Subject: Thinning shears for our salon range

Hello all,

Our salon customers buy six-inch cutting shears from us and keep asking for thinning shears to go with them: the kind that takes bulk out of a lock without shortening it. We expect to sell 20,000 a year. They are a professional tool at a middle price.

A stroke should take between a quarter and two fifths of the hair, evenly, from a lock combed out 50 mm wide. The trade's six-inch class means 150 to 155 mm from the tip to the end of the finger ring. Closed, everything must fit a pouch pocket of 190 x 60 mm.

Stylists hold these all day, so keep them under 60 g. Opening the blades by 35 degrees should need no more than 45 mm of thumb travel, and closing them empty less than 2 N. The rings must be soft to the skin and admit a finger of 17 x 14 mm. The little finger needs a support that comes off by hand; salons keep spares with M2.5 studs, and these must fit. Closing should be quiet.

A heavy cut takes about 30 N at the thumb. A hard squeeze on a jam can reach 100 N, and the little finger can push 30 N near the end of its support. Nothing may bend or break.

The shears meet water, hair products, oil and disinfectant wipes. They must open at least 90 degrees for cleaning. Stylists adjust the tension themselves with a common tool, and it must stay as set. Grinding services must be able to take the shears apart and resharpen them.

We machine, press, weld, grind, heat-treat and plate in house. Regular suppliers cast, forge, sinter, cold-form and turn metal, and mould plastics and rubber.

Regards,
Purchasing, salon tools

## Design

**What one stroke asks for**

Thinning means that most of a lock must escape the cut. One blade is therefore a comb and the other is plain: strands on the tooth tips are sheared, and strands in the slots survive. The share cut is the tooth width divided by the pitch.

Three loads matter: 30 N at the thumb in a heavy cut, 100 N at the thumb on a jam, and 30 N sideways near the end of the little-finger rest. For the teeth and the pivot, the jam is worst when something hard sits at the first tooth, 10.6 mm from the pivot. The tooth then pushes with 100 x 60.7 / 10.6 = 570 N, and the pivot carries the sum, about 670 N.

**Sharing six inches between comb and hand**

The pivot is 72 mm from the tip, and the thumb ring's centre is 60.7 mm from the pivot. At 35 degrees the thumb travels 60.7 x 0.611 = 37 mm. The limit of 45 mm would allow a lever of 74 mm, but within six inches every extra millimetre of handle comes off the comb. At the tip, 30 N of thumb gives 25 N of cut.

The finger shank is long and straight, and the thumb shank short and cranked. The thumb ring lies 11.5 mm nearer the pivot along the shears, which suits the shorter reach of the thumb.

**Twenty-seven small bites**

The comb has 27 slots 1.5 mm wide at a pitch of 2.35 mm. That leaves teeth 0.84 mm wide, or 36% of the pitch, over 62 mm. Fifteen teeth over the same length would cut the same share, but as tufts 1.5 mm wide and 4.2 mm apart, which show as steps in the hair.

Tooth tips and plain edge lie on curves that cross progressively. The first tooth passes the edge about 17 degrees before the blades are shut, and the last in the final two degrees, so the thumb never cuts the whole lock at once. When shut, 1.9 to 2.7 mm of each slot stays uncovered as room for the hair that is spared.

The slots near the pivot are no deeper than this room needs, and the comb's back is full. Together they leave a spine 5.3 mm high at the first slot. A jam at the last tooth bends it there with 85 N x 62 mm, and a spine of 3.6 mm would see about 1,250 MPa, before the slot's notch effect.

Each tooth ends in a steep 60 degree face with a V notch 0.5 mm wide and 0.2 mm deep, so that strands can't slide off as the plain edge arrives. The horns beside the notch are eased on the inner face, so that the plain edge rides on instead of catching.

**Thin blades that must touch at one point**

Two flat blades would rub all over. Each inner face is hollow ground 0.25 mm deep at a 50 mm radius. This leaves a line about 0.4 to 0.8 mm wide along the edge and a flat behind the pivot. A set of 0.12 mm is ground in as well, so the blades bear at the ride and where the edges cross. Bending the set in by hand is the other way; grinding it makes it repeatable.

The plain blade has a 30 degree bevel, honed to 45 degrees at the edge. That costs some keenness, but a bare 30 degree edge would roll or chip against the teeth.

**A tension that stays put**

A rivet can't be adjusted or taken apart, so the pivot is a slotted screw. It is fast in the thumb half, and the finger half turns on its ground shoulder: 3.96 mm in a 4.0 mm bore.

With only a washer under the head, the tension would depend on the 0.07 mm by which the screw draws the halves together, and 0.05 mm of wear would take most of it. A dished spring therefore sits between the head and a nylon washer. It gives 26 N when pressed from 0.35 to 0.2 mm high, and an estimated 23 N after 0.05 mm of wear.

The washer drags on the screw with 26 N x 0.15 x 2.6 mm = 10 N mm. A nylon pellet in the thread should hold about 50 N mm, an estimate to be tested. Thread locker would hold too, but only until the first adjustment.

The 670 N jam acts at the middle of the bore, 1.5 mm from the first full thread in the thumb half. The screw's core there is 2.57 mm, which gives about 600 MPa in bending. An ordinary A2-70 stainless screw yields at 450 MPa, so this one is hardened 420.

**Why the halves are forged**

The blades are 2.6 mm thick at the pivot and 1.5 mm at the tip, while shanks and rings are 5.2 mm. Halves stamped from 2.6 mm strip would be cheaper, but an M2.5 stud in the edge of such a ring leaves 0.05 mm of metal on each side. Halves cut from 5.2 mm plate would need the blade's taper milled and every handle edge rounded. A drop forging, trimmed and punched, brings the cranked shank, the oval eye and 1.1 mm rounded edges with little milling. Its walls need 5 degrees of draft, and 20,000 pairs a year can carry the dies.

The steel is high-carbon stainless 420, hardened to about 54 HRC. It holds an edge and resists salon wetness; grades like 304 can't be hardened this way. A 100 N jam puts 100 N x 33 mm on a thumb shank 3.6 mm wide. With its rounded edges the section modulus is about 8 mm³, which gives about 400 MPa, well under the yield of hardened 420.

Holes, seats and slots are machined while the steel is soft. A stock 1.5 mm cutter mills the slots and leaves round bottoms. Wire erosion after hardening would avoid distortion, but it adds a slow operation on 540,000 slots a year. Bevels, bore, hollow and set are ground hard, and the edge is honed last.

**Where the hand meets the steel**

Moulded TPE grommets snap into both eyes. They are oval, so they can't turn, and identical, so one mould serves both.

The rest is turned from 420 and tempered tough. It screws into the ring wall with the M2.5 thread of the spares, and its 3.2 mm collar seats on a flat: 30 N x 16.75 mm gives 156 MPa there. A bought O-ring is squeezed under its foot.

Closing ends on a 5.2 mm TPU bead, moulded over a cold-headed 304 stem that screws into the thumb ring. It meets a boss on the finger ring 62 mm from the pivot, almost in line with the thumb. A squeeze on the stop therefore passes from ring to ring and hardly loads the shanks.

**Putting a pair together**

The bumper goes into the thumb half first. The finger half is laid on top, then the washer and the spring. The screw, with its pellet pressed in, is driven until the spring is flat and turned back 50 degrees, which frees 0.05 mm. The rest follows with its O-ring, and the grommets snap in last. Rest and bumper get low-strength thread locker, so that they still come out by hand.

**Against the brief**

- Share of hair: met, 36% where 25 to 40% is asked. Lock of 50 mm: met, with 62 mm of comb.
- Length: met, 152 mm, within 150 to 155 mm. Pocket: met, 170 x 52 mm with the rest, in 190 x 60 mm.
- Mass: met, 50 g against 60 g.
- Thumb travel: met, 37 mm against 45 mm.
- Empty closing force: to be tested; the estimate is about 1 N.
- Finger openings: met, about 18.8 x 15.6 mm with the grommets squeezed in, for a finger of 17 x 14 mm. Softness and quiet closing: to be tested.
- Rest: M2.5 thread met; the spares' stud length has still to be checked against the 2.8 mm hole. Removal by hand to be tested.
- Heavy cut: not shown. If the first tooth took it all, it would see about 1,200 MPa before the notch effect at its root, too close to the steel's yield to count as met. The change to the teeth described under the jam must cure this too.
- Push on the rest: its collar holds at 156 MPa. Whether a stud tightened by hand keeps the collar seated is to be tested. If it lifts, the stud's first thread, with a 1.95 mm core, takes 30 N x 17.65 mm, or about 730 MPa, so the temper has to be chosen for that.
- Jam at 100 N: missed. The shank (400 MPa) and the comb's spine (580 MPa at most, and some 1,100 where a slot notches it) hold. But the teeth lean 7 degrees towards the tip, and the plain edge meets the first one 17 degrees ajar, so 570 N on it alone can push it sideways with 570 x sin 24° = 230 N. Over 4.3 mm that bends it at about 3,800 MPa, and compression adds 270 MPa, which is far beyond the steel's yield. Before any pair is sold, the teeth nearest the pivot must be left out, since a 50 mm lock doesn't need them, and the others turned to face the push. Two things have to be worked out for this. One is what takes the place of the missing teeth: a solid edge would cut every hair that gets so deep, and a gap would let the plain edge sink in and catch on the next tooth. The other is how far teeth can lean towards the pivot before they hook the hair as the shears are drawn out. The model doesn't have these two changes yet. The screw's first thread sees 600 MPa before the notch effect at its root, which has to be worked out. The screw's section at the pellet hole and the bead under a full squeeze are to be tested.
- Opening: met, 139 degrees against 90, where the thumb ring meets the back of the plain blade.
- Adjustment with a screwdriver: met. Holding the setting: to be tested.
- Taking apart and resharpening: met, since the pivot unscrews and frees both edges.
- Resistance to water, oil, hair products and disinfectant: to be tested. The grommets' TPE has to be chosen for oil, in which many grades swell.
- Price level: not costed. The many grinding set-ups on each half are the main worry.

Narrow teeth and deep slots thin the hair evenly, but leave the teeth too weak for a hard jam; that stays open until they are changed. Three trade-offs remain. The 45 degree edge is less keen than its bevel suggests. The bumper's height is fixed, so tip overlap is corrected only by dressing or changing the bead. The slots are cut before hardening, so any distortion stays in the comb.

design.py (build123d, millimetres) builds the pieces and their assembly, and ends with product, the parts list, where each made piece names the folder of its shop programs. Its other words: bodies: what moves as one, the first standing still; joins: how the copies of a body hold; joints: a tree, each at 0 in the pose drawn; holds_by: the pair that keeps a setting, or hand, or load; flexible: thin and springy; stops: copies that meet at the end of a range; order: each copy with the way it comes from, and how far; show: about six seconds of the product at work; yearly: how many are made in a year; spec: the ratings, loads, sizes and flows of such a product.

FILE: design.py
"""Hair thinning shears, shut. Each half is drawn about its pivot hole: inner face on z = 0, blade toward -x, edge toward +y."""
from math import hypot, radians, sqrt, tan

from build123d import *


# Both halves
HALF = 2.6  # thickness of a blade at the pivot; shanks and rings have twice that
TIP_THICK, TAPER_FROM = 1.5, -5
DRAFT = 5  # of the forging's walls
ROUND = 1.1
BLANK_END = -73.6  # the forging's end, before the tip is cut
TIP_X, TIP_Y, TIP_R = -72.2, 1.7, 9  # both tips end on this one arc
BEVEL = 30  # the wide bevel; the same on the back of the teeth
PLUNGE_R, STEP_R = 3, 4  # coves at the heel of the plain bevel, and from inner face to shank
HOLLOW_R, HOLLOW_DEEP, RIDE_LINE, RIDE_X = 50, 0.25, 0.5, 7  # hollow ground inner face, and the flats that it leaves at the edge and behind the pivot
RUN_OUT_R = 1  # the hollow ends in the wheel's rounded corner
SET = 0.12  # each inner face bows back by this between ride and tip; ground in, where the trade bends it by hand
# The blades are drawn unbent, with ride and tips on the shear plane. In use the pivot spring rocks them on the ride and bends them, and the screw
# is 0.07 further in: the edges then meet wherever they cross, with 12 N at the heel, 4 N in the middle and over 2 N at the tip

# Rings: ovals of four arcs
EYE_SIDE_R, EYE_END_R, EYE_SHIFT = 12.3, 8.4, 3  # the metal's opening, under the insert
RING_WALL, NECK_R = 3, 14
FINGER_RING, THUMB_RING = Location((66.4, 1.3), -11), Location((54.9, 25.8), 31)
REST_ANGLE, BUMPER_ANGLE = 19, -96  # from a ring's long axis

# Finger half: corners (x, y, radius) of the forging, from the ring along the back to the tip and home
FINGER_OUTLINE = [(66, -10.8, 0), (57.6, -10.1, 3), (51.1, 1.5, 13), (22.8, -0.2, 20), (11.4, -6.1, 6), (-43, -5.8, 300),
                  (BLANK_END, -2.3, 1.3), (BLANK_END, 2.9, 1.3), (-8.4, 1, 1.5), (-7.5, 6.2, 1.3), (26, 4, 200), (58, 4.4, 0)]
PLAIN_EDGE = [(-7.8, 0.1), (-41, 1.4), (-75, 1.9)]  # the edge on the shear plane: an arc, from the heel to past the tip
EDGE_ANGLE, EDGE_BACK = 45, 0.25  # the honed edge, and how far it takes the bevel's foot back
FINGER_STEP = (20.5, 0)  # foot of the step from inner face to shank: distance from the pivot, direction

# Thumb half: corners of the forging, as above; the comb's back is as full as the width of the hollow allows
THUMB_OUTLINE = [(46, 20.4, 0), (8.6, -6.4, 15), (-39, -8.9, 300), (BLANK_END, -6.5, 1.3), (BLANK_END, 0.6, 1.3),
                 (-10.2, 3.6, 1), (-10.2, 6, 1.3), (19.6, 6.2, 24), (45, 23.1, 0)]
COMB_EDGE = [(-9.4, 3), (-41, 1.5), (-75, -0.5)]  # the same for the tooth tips
TOOTH_ANGLE, TOOTH_BACK = 60, 0.6  # the teeth end in a steep face, which is the anvil for the hair
THUMB_STEP = (18.8, 30)
SLOTS, SLOT_PITCH, SLOT_W, SLOT_LEAN = 27, 2.35, 1.5, 7  # milled soft, where the trade wire-erodes them
SLOT_ENDS = [(-8.8, -1.3), (-40, -3.3), (-70, -3)]  # arc through the centres of the round slot bottoms
NOTCH_W, NOTCH_DEEP = 0.5, 0.2  # a V up the face of each tooth, between two flat horns
LEAD_IN, LEAD_ANGLE = 0.1, 20  # the horns are eased on the inner face, so that the plain edge rides on

# Pivot
RECESS_D = 6.6
RECESS_DEEP = 1.1
PIVOT_D, SHOULDER_D = 4, 3.96  # both ground; the shoulder bears in the whole bore
SCREW_M, SCREW_PITCH, SHOULDER_CHAMFER = 3, 0.35, 0.15  # M3 x 0.35
TAKE_UP_D, TAKE_UP = 4.2, 0.4  # room in the thumb half for shoulder and thread run-out, so that the screw sets the tension
PAD_TOP, PAD_D, PAD_FOOT_D = 3.2, 6, 8.5  # a pad on the back of the thumb half lengthens the thread
HEAD_D, HEAD_RIM, HEAD_DOME, DRIVE_W, DRIVE_DEEP, DRIVE_ANGLE = 6.3, 0.7, 1, 1, 1.2, 9
WASHER_D, WASHER_T = 6.5, 0.3  # spare pivot washer 4 x 6.5
SPRING_D, SPRING_BORE, SPRING_T, SPRING_FREE, SPRING_FITTED = 6.2, 4.1, 0.15, 0.35, 0.2  # dished washer: 26 N as fitted, and 23 N after 0.05 of wear
# A nylon pellet in the screw's flank, which the tapped thread bites into 0.2 deep, keeps every setting: it holds about 50 N mm against the washer's drag of 10
PELLET_D, PELLET_HOLE_D, PELLET_DEEP, PELLET_UP, PELLET_PROUD = 1.6, 1.5, 1, 1.3, 0.04

# Ring insert
INSERT_HALF, INSERT_WALL, INSERT_LIP, BORE_ROUND, LIP_ROUND = 3.2, 1.2, 1.5, 1.8, 0.25
INSERT_SQUEEZE = 0.3  # its groove is this much larger all round than the forged eye

# Finger rest and bumper
STUD_M, STUD_PITCH, STUD_L = 2.5, 0.45, 2.8  # M2.5, as on spare rests and bumpers
COLLAR_D, FLAT_DEEP = 3.2, 0.2  # each stud's collar is tightened on a flat of its ring
RUN_OUT, MOUTH_D, ROOT_R = 0.9, 2.8, 0.2  # the stud is plain under its collar
REST_L, REST_DOME, REST_FOOT_D, REST_END_D, REST_WAIST_D, REST_WAIST_AT = 17.2, 1.1, 4.2, 6, 3.3, 5.7
O_RING_D, CORD, CORD_SQUEEZED = 3, 0.8, 0.65  # O-ring 3 x 0.8, stretched over the rest's collar
BEAD_D, BEAD_AT, BEAD_BASE = 5.2, 2, 0.2
STEM_SHANK_D, STEM_COLLAR_H, STEM_HEAD_H = 2.2, 0.6, 2.9  # the bead's mould shuts on the plain collar
STEM_GROOVE_D, STEM_GROOVE_W, RIBS, RIB_DEEP = 2.6, 0.5, 18, 0.15  # the groove holds the bead on, and the knurl lets it turn the stem
CHAMFER = 0.3  # on the points of threads

OPEN = 139  # the thumb ring then meets the back of the plain blade
WASHER_SEAT = HALF - RECESS_DEEP
SPRING_SEAT = WASHER_SEAT + WASHER_T
SCREW_SEAT = SPRING_SEAT + SPRING_FITTED
SCREW_L = SCREW_SEAT + PAD_TOP
THREAD_END = -SCREW_SEAT - SHOULDER_CHAMFER - SCREW_PITCH
PELLET_SEAT = Pos(SCREW_M / 2, 0, PELLET_UP - SCREW_L) * Rot(Y=90)
STEM_GROOVE_AT = (STEM_COLLAR_H + STEM_HEAD_H) / 2
SET_ARC = [(RIDE_X, 0), ((RIDE_X + BLANK_END) / 2, SET), (BLANK_END, 0)]
HOLLOW_HALF = sqrt(HOLLOW_R**2 - (HOLLOW_R - HOLLOW_DEEP) ** 2)
EYE_END_X = sqrt((EYE_SIDE_R - EYE_END_R) ** 2 - EYE_SHIFT**2)
# Flats on the outside of the rings, z pointing away from the metal
REST_SEAT = FINGER_RING * Location((EYE_END_X, 0), REST_ANGLE) * Pos(EYE_END_R + RING_WALL - FLAT_DEEP) * Rot(Y=90)
BUMPER_SEAT = THUMB_RING * Location((0, EYE_SHIFT), BUMPER_ANGLE) * Pos(EYE_SIDE_R + RING_WALL - FLAT_DEEP) * Rot(Y=90)
DRILL_POINT = 118
FAR = 20  # how far a cut runs past the metal
UPRIGHT = (Align.CENTER, Align.CENTER, Align.MIN)


def on_arc(points, x):
    """The point at x on the arc through three points."""
    arc = Edge.make_three_point_arc(*points)
    centre = arc.arc_center
    rise = sqrt(arc.radius**2 - (x - centre.X) ** 2)
    return Vector(x, centre.Y + (rise if points[0][1] > centre.Y else -rise))


def set_at(x):
    """How far an inner face lies back from the shear plane."""
    return on_arc(SET_ARC, x).Y


def oval(grow=0):
    """A ring's eye, grown all round."""
    with BuildSketch() as eye:
        with Locations(Location((0, EYE_SHIFT), 90)):
            Circle(EYE_SIDE_R + grow)
        mirror(about=Plane.XZ, mode=Mode.INTERSECT)
        fillet(eye.vertices(), EYE_END_R + grow)
    return eye.sketch


def drafted(plan, half=HALF):
    """A plan raised to both sides of the parting, with draft."""
    with BuildPart() as body:
        extrude(plan, half, dir=(0, 0, 1))
        draft(body.faces().sort_by(Axis.Z)[1:-1], Plane.XY, DRAFT)
        mirror(about=Plane.XY)
    return body.part


def rims(body):
    """The edges where the flats meet the drafted walls."""
    flats = body.faces().filter_by(lambda f: abs(f.normal_at().Z) > 0.9)
    walls = (body.faces() - flats).edges()
    return flats.edges().filter_by(lambda e: e in walls)


def forging(corners, ring):
    """A half at full thickness: outline, eye, draft, taper of the blade and rounded edges."""
    with BuildSketch() as plan:
        with BuildLine() as bar:
            FilletPolyline([c[:2] for c in corners], radius=[c[2] for c in corners], close=True)
        make_face()
        hoop = add(ring * oval(RING_WALL)).wire()
        fillet([v for v in plan.vertices() if v.distance_to(hoop) + v.distance_to(bar.wire()) < 1e-4], NECK_R)
        add(ring * oval(), mode=Mode.SUBTRACT)
    with BuildPart() as half:
        add(drafted(plan.sketch))
        with BuildSketch(Plane.XZ):
            with BuildLine():
                taper = TangentArc((TAPER_FROM, HALF), (BLANK_END, TIP_THICK), tangent=(-1, 0))
                Polyline(taper @ 1, (BLANK_END, FAR), (TAPER_FROM, FAR), taper @ 0)
            make_face()
        extrude(amount=FAR, both=True, mode=Mode.SUBTRACT)
        fillet(rims(half), ROUND)
    return half.part


def lap(foot, direction, z=0):
    """What is taken from under the inner face, up to the coved step of the shank."""
    with BuildPart() as room:
        with BuildSketch(Plane.XZ.rotated((0, 0, direction))) as side:
            with Locations((foot + STEP_R, z)):
                Rectangle(6 * FAR, FAR, align=Align.MAX)
            fillet(side.vertices().sort_by_distance((foot, z))[0], STEP_R)
        extrude(amount=3 * FAR, both=True)
    return room.part


def hollow_centre(edge, x, across=0):
    """The hollow's centre of curvature at x, or a point beside it: it runs along the edge and follows the set."""
    heel = Vector(edge[0])
    along = (Vector(edge[-1]) - heel).normalized()
    inward = RIDE_LINE + HOLLOW_HALF + across
    return heel + along * (x - heel.X) / along.X + Vector(-along.Y, along.X) * inward + (0, 0, set_at(x) + HOLLOW_DEEP - HOLLOW_R)


def hollow(edge):
    """What is taken from an inner face, so that only the ride and the line along the edge rub."""
    with BuildPart() as drum:
        path = Edge.make_three_point_arc(*(hollow_centre(edge, x) for x in (RIDE_X + RUN_OUT_R, TAPER_FROM, BLANK_END - FAR)))
        with BuildSketch(Plane(path @ 0, x_dir=Vector(0, 0, 1).cross(path % 0), z_dir=path % 0)):
            Circle(HOLLOW_R)
        sweep(path=path)
        fillet(drum.faces().filter_by(GeomType.PLANE).sort_by(Axis.X)[-1].edges(), RUN_OUT_R)
    return drum.part


def bevel_foot(edge, back):
    """Where the wide bevel would meet the shear plane."""
    return [(x, y + back) for x, y in edge]


def lead_foot():
    """The same for the lead-in of the teeth, which follows the set."""
    return [(x, y - LEAD_IN - set_at(x) * (1 / tan(radians(TOOTH_ANGLE)) + 1 / tan(radians(LEAD_ANGLE)))) for x, y in COMB_EDGE]


def bevel(edge, angle, plunge=0):
    """What is ground from the outer face, or at a negative angle from the inner one; it may run out in a cove at the heel."""
    with BuildPart() as wedge:
        path = Edge.make_three_point_arc(*edge)
        reach = 3 * HALF
        rise, air = reach * tan(radians(angle)), FAR if angle > 0 else -FAR
        with BuildSketch(Plane(path @ 0, x_dir=Vector(0, 0, 1).cross(path % 0), z_dir=path % 0)):
            Polygon((-reach, -rise), (reach, rise), (reach, air), (-reach, air), align=None)
        sweep(path=path)
        if plunge:
            fillet(wedge.faces().sort_by(Axis.X)[-1].edges().sort_by(Axis.Z)[0], plunge)
    return wedge.part


def blade_half(corners, ring, step, edge, angle, back, tip_y, plunge=0):
    """A forging with its inner face, set, hollow, bevel, edge and tip."""
    with BuildPart() as half:
        add(forging(corners, ring))
        add(lap(*step), mode=Mode.SUBTRACT)
        with BuildSketch(Plane.XZ):
            with BuildLine():
                bow = ThreePointArc(*SET_ARC)
                Polyline(bow @ 1, (BLANK_END, -HALF), (RIDE_X, -HALF), bow @ 0)
            make_face()
        extrude(amount=FAR, both=True, mode=Mode.SUBTRACT)
        add(hollow(edge), mode=Mode.SUBTRACT)
        add(bevel(bevel_foot(edge, back), BEVEL, plunge), mode=Mode.SUBTRACT)
        add(bevel(edge, angle, plunge), mode=Mode.SUBTRACT)
        with BuildSketch():
            with Locations((TIP_X + TIP_R / 2, tip_y)):
                Rectangle(FAR, FAR, align=(Align.MAX, Align.CENTER))
            with Locations((TIP_X + TIP_R, tip_y)):
                Circle(TIP_R, mode=Mode.SUBTRACT)
        extrude(amount=HALF, both=True, mode=Mode.SUBTRACT)
    return half.part


def slot_ends():
    """From heel to tip."""
    return [on_arc(SLOT_ENDS, SLOT_ENDS[0][0] - i * SLOT_PITCH) for i in range(SLOTS)]


def tooth_tips():
    """The middle of each, from heel to tip, with y along its tooth."""
    leans = [(on_arc(COMB_EDGE, end.X).Y - end.Y) * tan(radians(SLOT_LEAN)) for end in slot_ends()]
    return [Location(on_arc(COMB_EDGE, end.X - SLOT_PITCH / 2 - lean), SLOT_LEAN) for end, lean in zip(slot_ends(), leans)]


def notch():
    """A V groove whose flanks have the angle of the tooth's face."""
    run = hypot(NOTCH_W / 2, NOTCH_DEEP) / (NOTCH_W / 2) / tan(radians(TOOTH_ANGLE))
    with BuildPart(mode=Mode.PRIVATE) as groove:
        with BuildSketch():
            Polygon((0, -NOTCH_DEEP), (NOTCH_W, NOTCH_DEEP), (-NOTCH_W, NOTCH_DEEP), align=None)
        extrude(amount=HALF, dir=(0, -run, 1), both=True)
    return groove.part


def drilled(diameter, depth):
    """A blind hole down from z = 0, with the drill's point."""
    with BuildPart(mode=Mode.PRIVATE) as hole:
        with BuildSketch(Plane.XZ):
            Polygon((0, 0), (0, -depth - diameter / 2 / tan(radians(DRILL_POINT / 2))), (diameter / 2, -depth), (diameter / 2, 0), align=None)
        revolve()
    return hole.part


def stud_hole():
    """Flat, mouth and thread, through a ring's wall."""
    with BuildPart(mode=Mode.PRIVATE) as hole:
        Box(FAR / 2, FAR / 2, RING_WALL, align=UPRIGHT)
        add(drilled(MOUTH_D, RUN_OUT))
        Cylinder(STUD_M / 2, 3 * RING_WALL)
    return hole.part


def make_finger_half():
    with BuildPart() as half:
        add(blade_half(FINGER_OUTLINE, FINGER_RING, FINGER_STEP, PLAIN_EDGE, EDGE_ANGLE, EDGE_BACK, TIP_Y, PLUNGE_R))
        with Locations((0, 0, HALF)):
            CounterBoreHole(PIVOT_D / 2, RECESS_D / 2, RECESS_DEEP)
        add(REST_SEAT * stud_hole(), mode=Mode.SUBTRACT)
    return half.part


def pad():
    return Pos(Z=HALF) * Cone(PAD_FOOT_D / 2, PAD_D / 2, PAD_TOP - HALF, align=UPRIGHT, mode=Mode.PRIVATE)


def make_thumb_half():
    with BuildPart() as half:
        add(blade_half(THUMB_OUTLINE, THUMB_RING, THUMB_STEP, COMB_EDGE, TOOTH_ANGLE, TOOTH_BACK, -TIP_Y))
        add(bevel(lead_foot(), -LEAD_ANGLE), mode=Mode.SUBTRACT)
        with BuildSketch():
            with Locations([Location(end, 90 + SLOT_LEAN) * Pos(FAR / 2) for end in slot_ends()]):
                SlotCenterToCenter(FAR, SLOT_W)
        extrude(amount=HALF, both=True, mode=Mode.SUBTRACT)
        with Locations(tooth_tips()):
            add(notch(), mode=Mode.SUBTRACT)
        add(pad())
        Hole(SCREW_M / 2)
        add(Rot(X=180) * drilled(TAKE_UP_D, TAKE_UP), mode=Mode.SUBTRACT)
        add(BUMPER_SEAT * stud_hole(), mode=Mode.SUBTRACT)
    return half.part


def screw_section():
    """Half of the pivot screw, from the face under its head."""
    with BuildSketch(Plane.XZ) as section:
        with BuildLine():
            dome = TangentArc((0, HEAD_RIM + HEAD_DOME), (HEAD_D / 2, HEAD_RIM), tangent=(1, 0))
            Polyline(dome @ 1, (HEAD_D / 2, 0), (SHOULDER_D / 2, 0), (SHOULDER_D / 2, -SCREW_SEAT), (SCREW_M / 2, -SCREW_SEAT - SHOULDER_CHAMFER),
                     (SCREW_M / 2, CHAMFER - SCREW_L), (SCREW_M / 2 - CHAMFER, -SCREW_L), (0, -SCREW_L), dome @ 0)
        make_face()
    return section.sketch


def make_pivot_screw():
    with BuildPart() as screw:
        revolve(screw_section())
        with Locations((0, 0, HEAD_RIM + HEAD_DOME)):
            Box(FAR, DRIVE_W, 2 * DRIVE_DEEP, mode=Mode.SUBTRACT)
        add(PELLET_SEAT * drilled(PELLET_HOLE_D, PELLET_DEEP), mode=Mode.SUBTRACT)
    return screw.part


def make_lock_pellet():
    """With its end pressed to the round of the thread."""
    with BuildPart() as pellet:
        Cylinder(PELLET_D / 2, 2 * PELLET_DEEP)
        with Locations((0, 0, -SCREW_M / 2)):
            Cylinder(SCREW_M / 2 + PELLET_PROUD, FAR, rotation=(0, 90, 0), mode=Mode.INTERSECT)
    return pellet.part


def make_pivot_spring():
    """As pressed between the head and the washer."""
    with BuildPart() as disc:
        with BuildSketch(Plane.XZ):
            Polygon((SPRING_D / 2, 0), (SPRING_D / 2, SPRING_T), (SPRING_BORE / 2, SPRING_FITTED), (SPRING_BORE / 2, SPRING_FITTED - SPRING_T), align=None)
        revolve()
    return disc.part


def make_pivot_washer():
    with BuildPart() as washer:
        with BuildSketch():
            Circle(WASHER_D / 2)
            Circle(PIVOT_D / 2, mode=Mode.SUBTRACT)
        extrude(amount=WASHER_T)
    return washer.part


def make_ring_insert():
    with BuildPart() as metal:
        add(drafted(oval(2 * RING_WALL) - oval(INSERT_SQUEEZE)))
        fillet(rims(metal), ROUND)
    with BuildPart() as insert:
        add(drafted(oval(INSERT_LIP) - oval(-INSERT_WALL), INSERT_HALF))
        fillet([e for f in insert.faces().filter_by(Plane.XY) for e in f.inner_wires()[0].edges()], BORE_ROUND)
        fillet([e for f in insert.faces().filter_by(Plane.XY) for e in f.outer_wire().edges()], LIP_ROUND)
        add(metal.part, mode=Mode.SUBTRACT)  # the groove that snaps over the ring
    return insert.part


def rest_section():
    """Half of the finger rest, from the face that bears on its washer."""
    seat, point = -CORD_SQUEEZED, -CORD_SQUEEZED - STUD_L
    with BuildSketch(Plane.XZ) as section:
        with BuildLine():
            dome = TangentArc((0, REST_L), (REST_END_D / 2, REST_L - REST_DOME), tangent=(1, 0))
            waist = ThreePointArc(dome @ 1, (REST_WAIST_D / 2, REST_WAIST_AT), (REST_FOOT_D / 2, 0))
            stud = FilletPolyline(waist @ 1, (COLLAR_D / 2, 0), (COLLAR_D / 2, seat), (STUD_M / 2, seat), (STUD_M / 2, point + CHAMFER), radius=[ROOT_R, 0, ROOT_R])
            Polyline(stud @ 1, (STUD_M / 2 - CHAMFER, point), (0, point), dome @ 0)
        make_face()
    return section.sketch


def make_finger_rest():
    with BuildPart() as rest:
        revolve(rest_section())
    return rest.part


def make_rest_washer():
    with BuildPart() as ring:
        Torus((O_RING_D + CORD) / 2, CORD / 2)
    return ring.part


def make_bumper_stem():
    with BuildPart() as stem:
        with BuildSketch(Plane.XY.offset(-STUD_L)):
            Circle(STUD_M / 2)
        extrude(amount=STUD_L - RUN_OUT)
        chamfer(stem.edges().sort_by(Axis.Z)[0], CHAMFER)
        Cylinder(STEM_SHANK_D / 2, 2 * RUN_OUT)
        Cylinder(COLLAR_D / 2, STEM_HEAD_H, align=UPRIGHT)
        with BuildSketch(Plane.XY.offset(STEM_COLLAR_H)):
            with PolarLocations(COLLAR_D / 2, RIBS):
                Rectangle(RIB_DEEP * sqrt(2), RIB_DEEP * sqrt(2), rotation=45)
        extrude(amount=STEM_HEAD_H, mode=Mode.SUBTRACT)
        with Locations((0, 0, STEM_GROOVE_AT)):
            Cylinder(COLLAR_D, STEM_GROOVE_W, mode=Mode.SUBTRACT)
            Cylinder(STEM_GROOVE_D / 2, STEM_GROOVE_W)
    return stem.part


def bead():
    """The bumper's outside."""
    with BuildPart() as ball:
        with Locations((0, 0, BEAD_AT)):
            Sphere(BEAD_D / 2)
        split(bisect_by=Plane.XY.offset(BEAD_BASE))
    return ball.part


def make_bumper():
    with BuildPart() as bumper:
        add(bead())
        add(make_bumper_stem(), mode=Mode.SUBTRACT)
    return bumper.part


# The shears lie on their inserts and the pad; the thumb half is turned over
FINGER = Pos(Z=INSERT_HALF)
THUMB = FINGER * Rot(X=180)
SCREW = FINGER * Location((0, 0, SCREW_SEAT), DRIVE_ANGLE)

if __name__ == "__main__":
    insert = make_ring_insert()
    assembly = Compound(children=[
        FINGER * make_finger_half(),  # Finger half-1
        THUMB * make_thumb_half(),  # Thumb half-1
        FINGER * Pos(Z=WASHER_SEAT) * make_pivot_washer(),  # Pivot washer-1
        FINGER * Pos(Z=SPRING_SEAT) * make_pivot_spring(),  # Pivot spring-1
        SCREW * make_pivot_screw(),  # Pivot screw-1
        SCREW * PELLET_SEAT * make_lock_pellet(),  # Lock pellet-1
        FINGER * FINGER_RING * insert,  # Ring insert-1
        THUMB * THUMB_RING * insert,  # Ring insert-2
        FINGER * REST_SEAT * Pos(Z=CORD_SQUEEZED / 2) * make_rest_washer(),  # Rest washer-1
        FINGER * REST_SEAT * Pos(Z=CORD_SQUEEZED) * make_finger_rest(),  # Finger rest-1
        THUMB * BUMPER_SEAT * make_bumper_stem(),  # Bumper stem-1
        THUMB * BUMPER_SEAT * make_bumper(),  # Bumper-1
    ])


def thread(male, d, pitch, start, end, place=Location()):
    return {"male": male, "d": d, "pitch": pitch, "from": list((place * Pos(Z=start)).position), "to": list((place * Pos(Z=end)).position)}

REST_WAY, BUMPER_WAY, PELLET_WAY = (list(Plane(seat).z_dir) for seat in (REST_SEAT, THUMB * BUMPER_SEAT, SCREW * PELLET_SEAT))
UP = [0, 0, 1]

product = {
    "name": "Hair thinning shears",
    "yearly": 20000,
    "pieces": {
        # The halves are of the high-carbon grade 420C
        "Finger half": {"folder": "finger_half", "material": "stainless steel 420", "finish": "polished stainless steel",
                        "threads": [thread(False, STUD_M, STUD_PITCH, -RUN_OUT, -STUD_L, REST_SEAT)]},
        "Thumb half": {"folder": "thumb_half", "material": "stainless steel 420", "finish": "polished stainless steel",
                       "threads": [thread(False, SCREW_M, SCREW_PITCH, TAKE_UP, PAD_TOP), thread(False, STUD_M, STUD_PITCH, -RUN_OUT, -STUD_L, BUMPER_SEAT)]},
        "Pivot screw": {"folder": "pivot_screw", "material": "stainless steel 420", "finish": "polished stainless steel",
                        "threads": [thread(True, SCREW_M, SCREW_PITCH, THREAD_END, -SCREW_L)]},
        "Lock pellet": {"bought": "nylon thread locking pellet 1.6", "material": "PA6", "finish": "white plastic"},
        "Pivot spring": {"bought": f"disc spring {SPRING_D} x {SPRING_BORE} x {SPRING_T}, free height {SPRING_FREE}, 26 N", "material": "stainless spring steel 301", "finish": "stainless steel", "flexible": True},
        "Pivot washer": {"bought": "nylon pivot washer 4 x 6.5 x 0.3", "material": "PA6", "finish": "white plastic"},
        "Ring insert": {"folder": "ring_insert", "material": "TPE", "finish": "black plastic"},
        "Finger rest": {"folder": "finger_rest", "material": "stainless steel 420", "finish": "polished stainless steel",
                        "threads": [thread(True, STUD_M, STUD_PITCH, -RUN_OUT, -STUD_L, Pos(Z=-CORD_SQUEEZED))]},
        "Rest washer": {"bought": "ORING 3x0.8", "material": "rubber NBR", "finish": "black rubber"},
        "Bumper stem": {"folder": "bumper_stem", "material": "stainless steel 304", "finish": "stainless steel",
                        "threads": [thread(True, STUD_M, STUD_PITCH, -RUN_OUT, -STUD_L)]},
        "Bumper": {"folder": "bumper", "material": "TPU", "finish": "clear"},
    },
    "bodies": {"finger": ["Finger half-1", "Pivot washer-1", "Ring insert-1", "Rest washer-1", "Finger rest-1"],
               "thumb": ["Thumb half-1", "Pivot screw-1", "Lock pellet-1", "Pivot spring-1", "Ring insert-2", "Bumper stem-1", "Bumper-1"]},
    "joins": [["Ring insert-1", "Finger half-1", "snap"], ["Ring insert-2", "Thumb half-1", "snap"], ["Bumper-1", "Bumper stem-1", "overmould"],
              ["Lock pellet-1", "Pivot screw-1", "press"],
              # Low-strength thread locker on the seated studs, which come out again by hand
              ["Finger rest-1", "Finger half-1", "glue"], ["Bumper stem-1", "Thumb half-1", "glue"]],
    # The spring presses on washer, ride and edges, and all three hold an opening
    "joints": [{"name": "open", "type": "hinge", "on": "finger", "moves": "thumb", "at": [0, 0, INSERT_HALF], "axis": [0, 0, -1],
                "range": [0, OPEN], "holds_by": ["Pivot spring-1", "Pivot washer-1"]}],
    "stops": [{"joint": "open", "at": 0, "between": ["Bumper-1", "Finger half-1"]},
              {"joint": "open", "at": OPEN, "between": ["Thumb half-1", "Finger half-1"]}],
    "order": [{"put": ["Thumb half-1"]},
              # The bead is moulded round its stem, not pushed on
              {"group": "bumper", "steps": [{"put": ["Bumper stem-1"]}, {"put": ["Bumper-1"], "from": BUMPER_WAY, "travel": 10}]},
              {"put": ["@bumper"], "from": BUMPER_WAY, "travel": 10},
              {"put": ["Finger half-1"], "from": UP, "travel": 10},
              {"put": ["Pivot washer-1"], "from": UP, "travel": 10},
              {"put": ["Pivot spring-1"], "from": UP, "travel": 10},
              {"group": "screw", "steps": [{"put": ["Pivot screw-1"]}, {"put": ["Lock pellet-1"], "from": PELLET_WAY, "travel": 5}]},
              {"put": ["@screw"], "from": UP, "travel": 10},
              {"group": "rest", "steps": [{"put": ["Finger rest-1"]}, {"put": ["Rest washer-1"], "from": [-v for v in REST_WAY], "travel": 10}]},
              {"put": ["@rest"], "from": REST_WAY, "travel": 10},
              {"put": ["Ring insert-1", "Ring insert-2"], "from": UP, "travel": 10}],
    "show": [{"move": {"open": 70}, "seconds": 1.5}, {"move": {"open": 0}, "seconds": 1.3},
             *[{"move": {"open": angle}, "seconds": 0.8} for angle in (35, 0, 35, 0)]],
    # A heavy cut takes about 30 N; the loads are a full squeeze, and a little finger's full force
    "spec": {"size": [170, 52, None], "grams": 50,
             "loads": [{"joint": "open", "newtons": 100},
                       {"on": "Finger rest-1", "newtons": 30, "way": [0, -1, 0], "at": list((FINGER * REST_SEAT * Pos(Z=REST_L - REST_DOME)).position)}]},
}
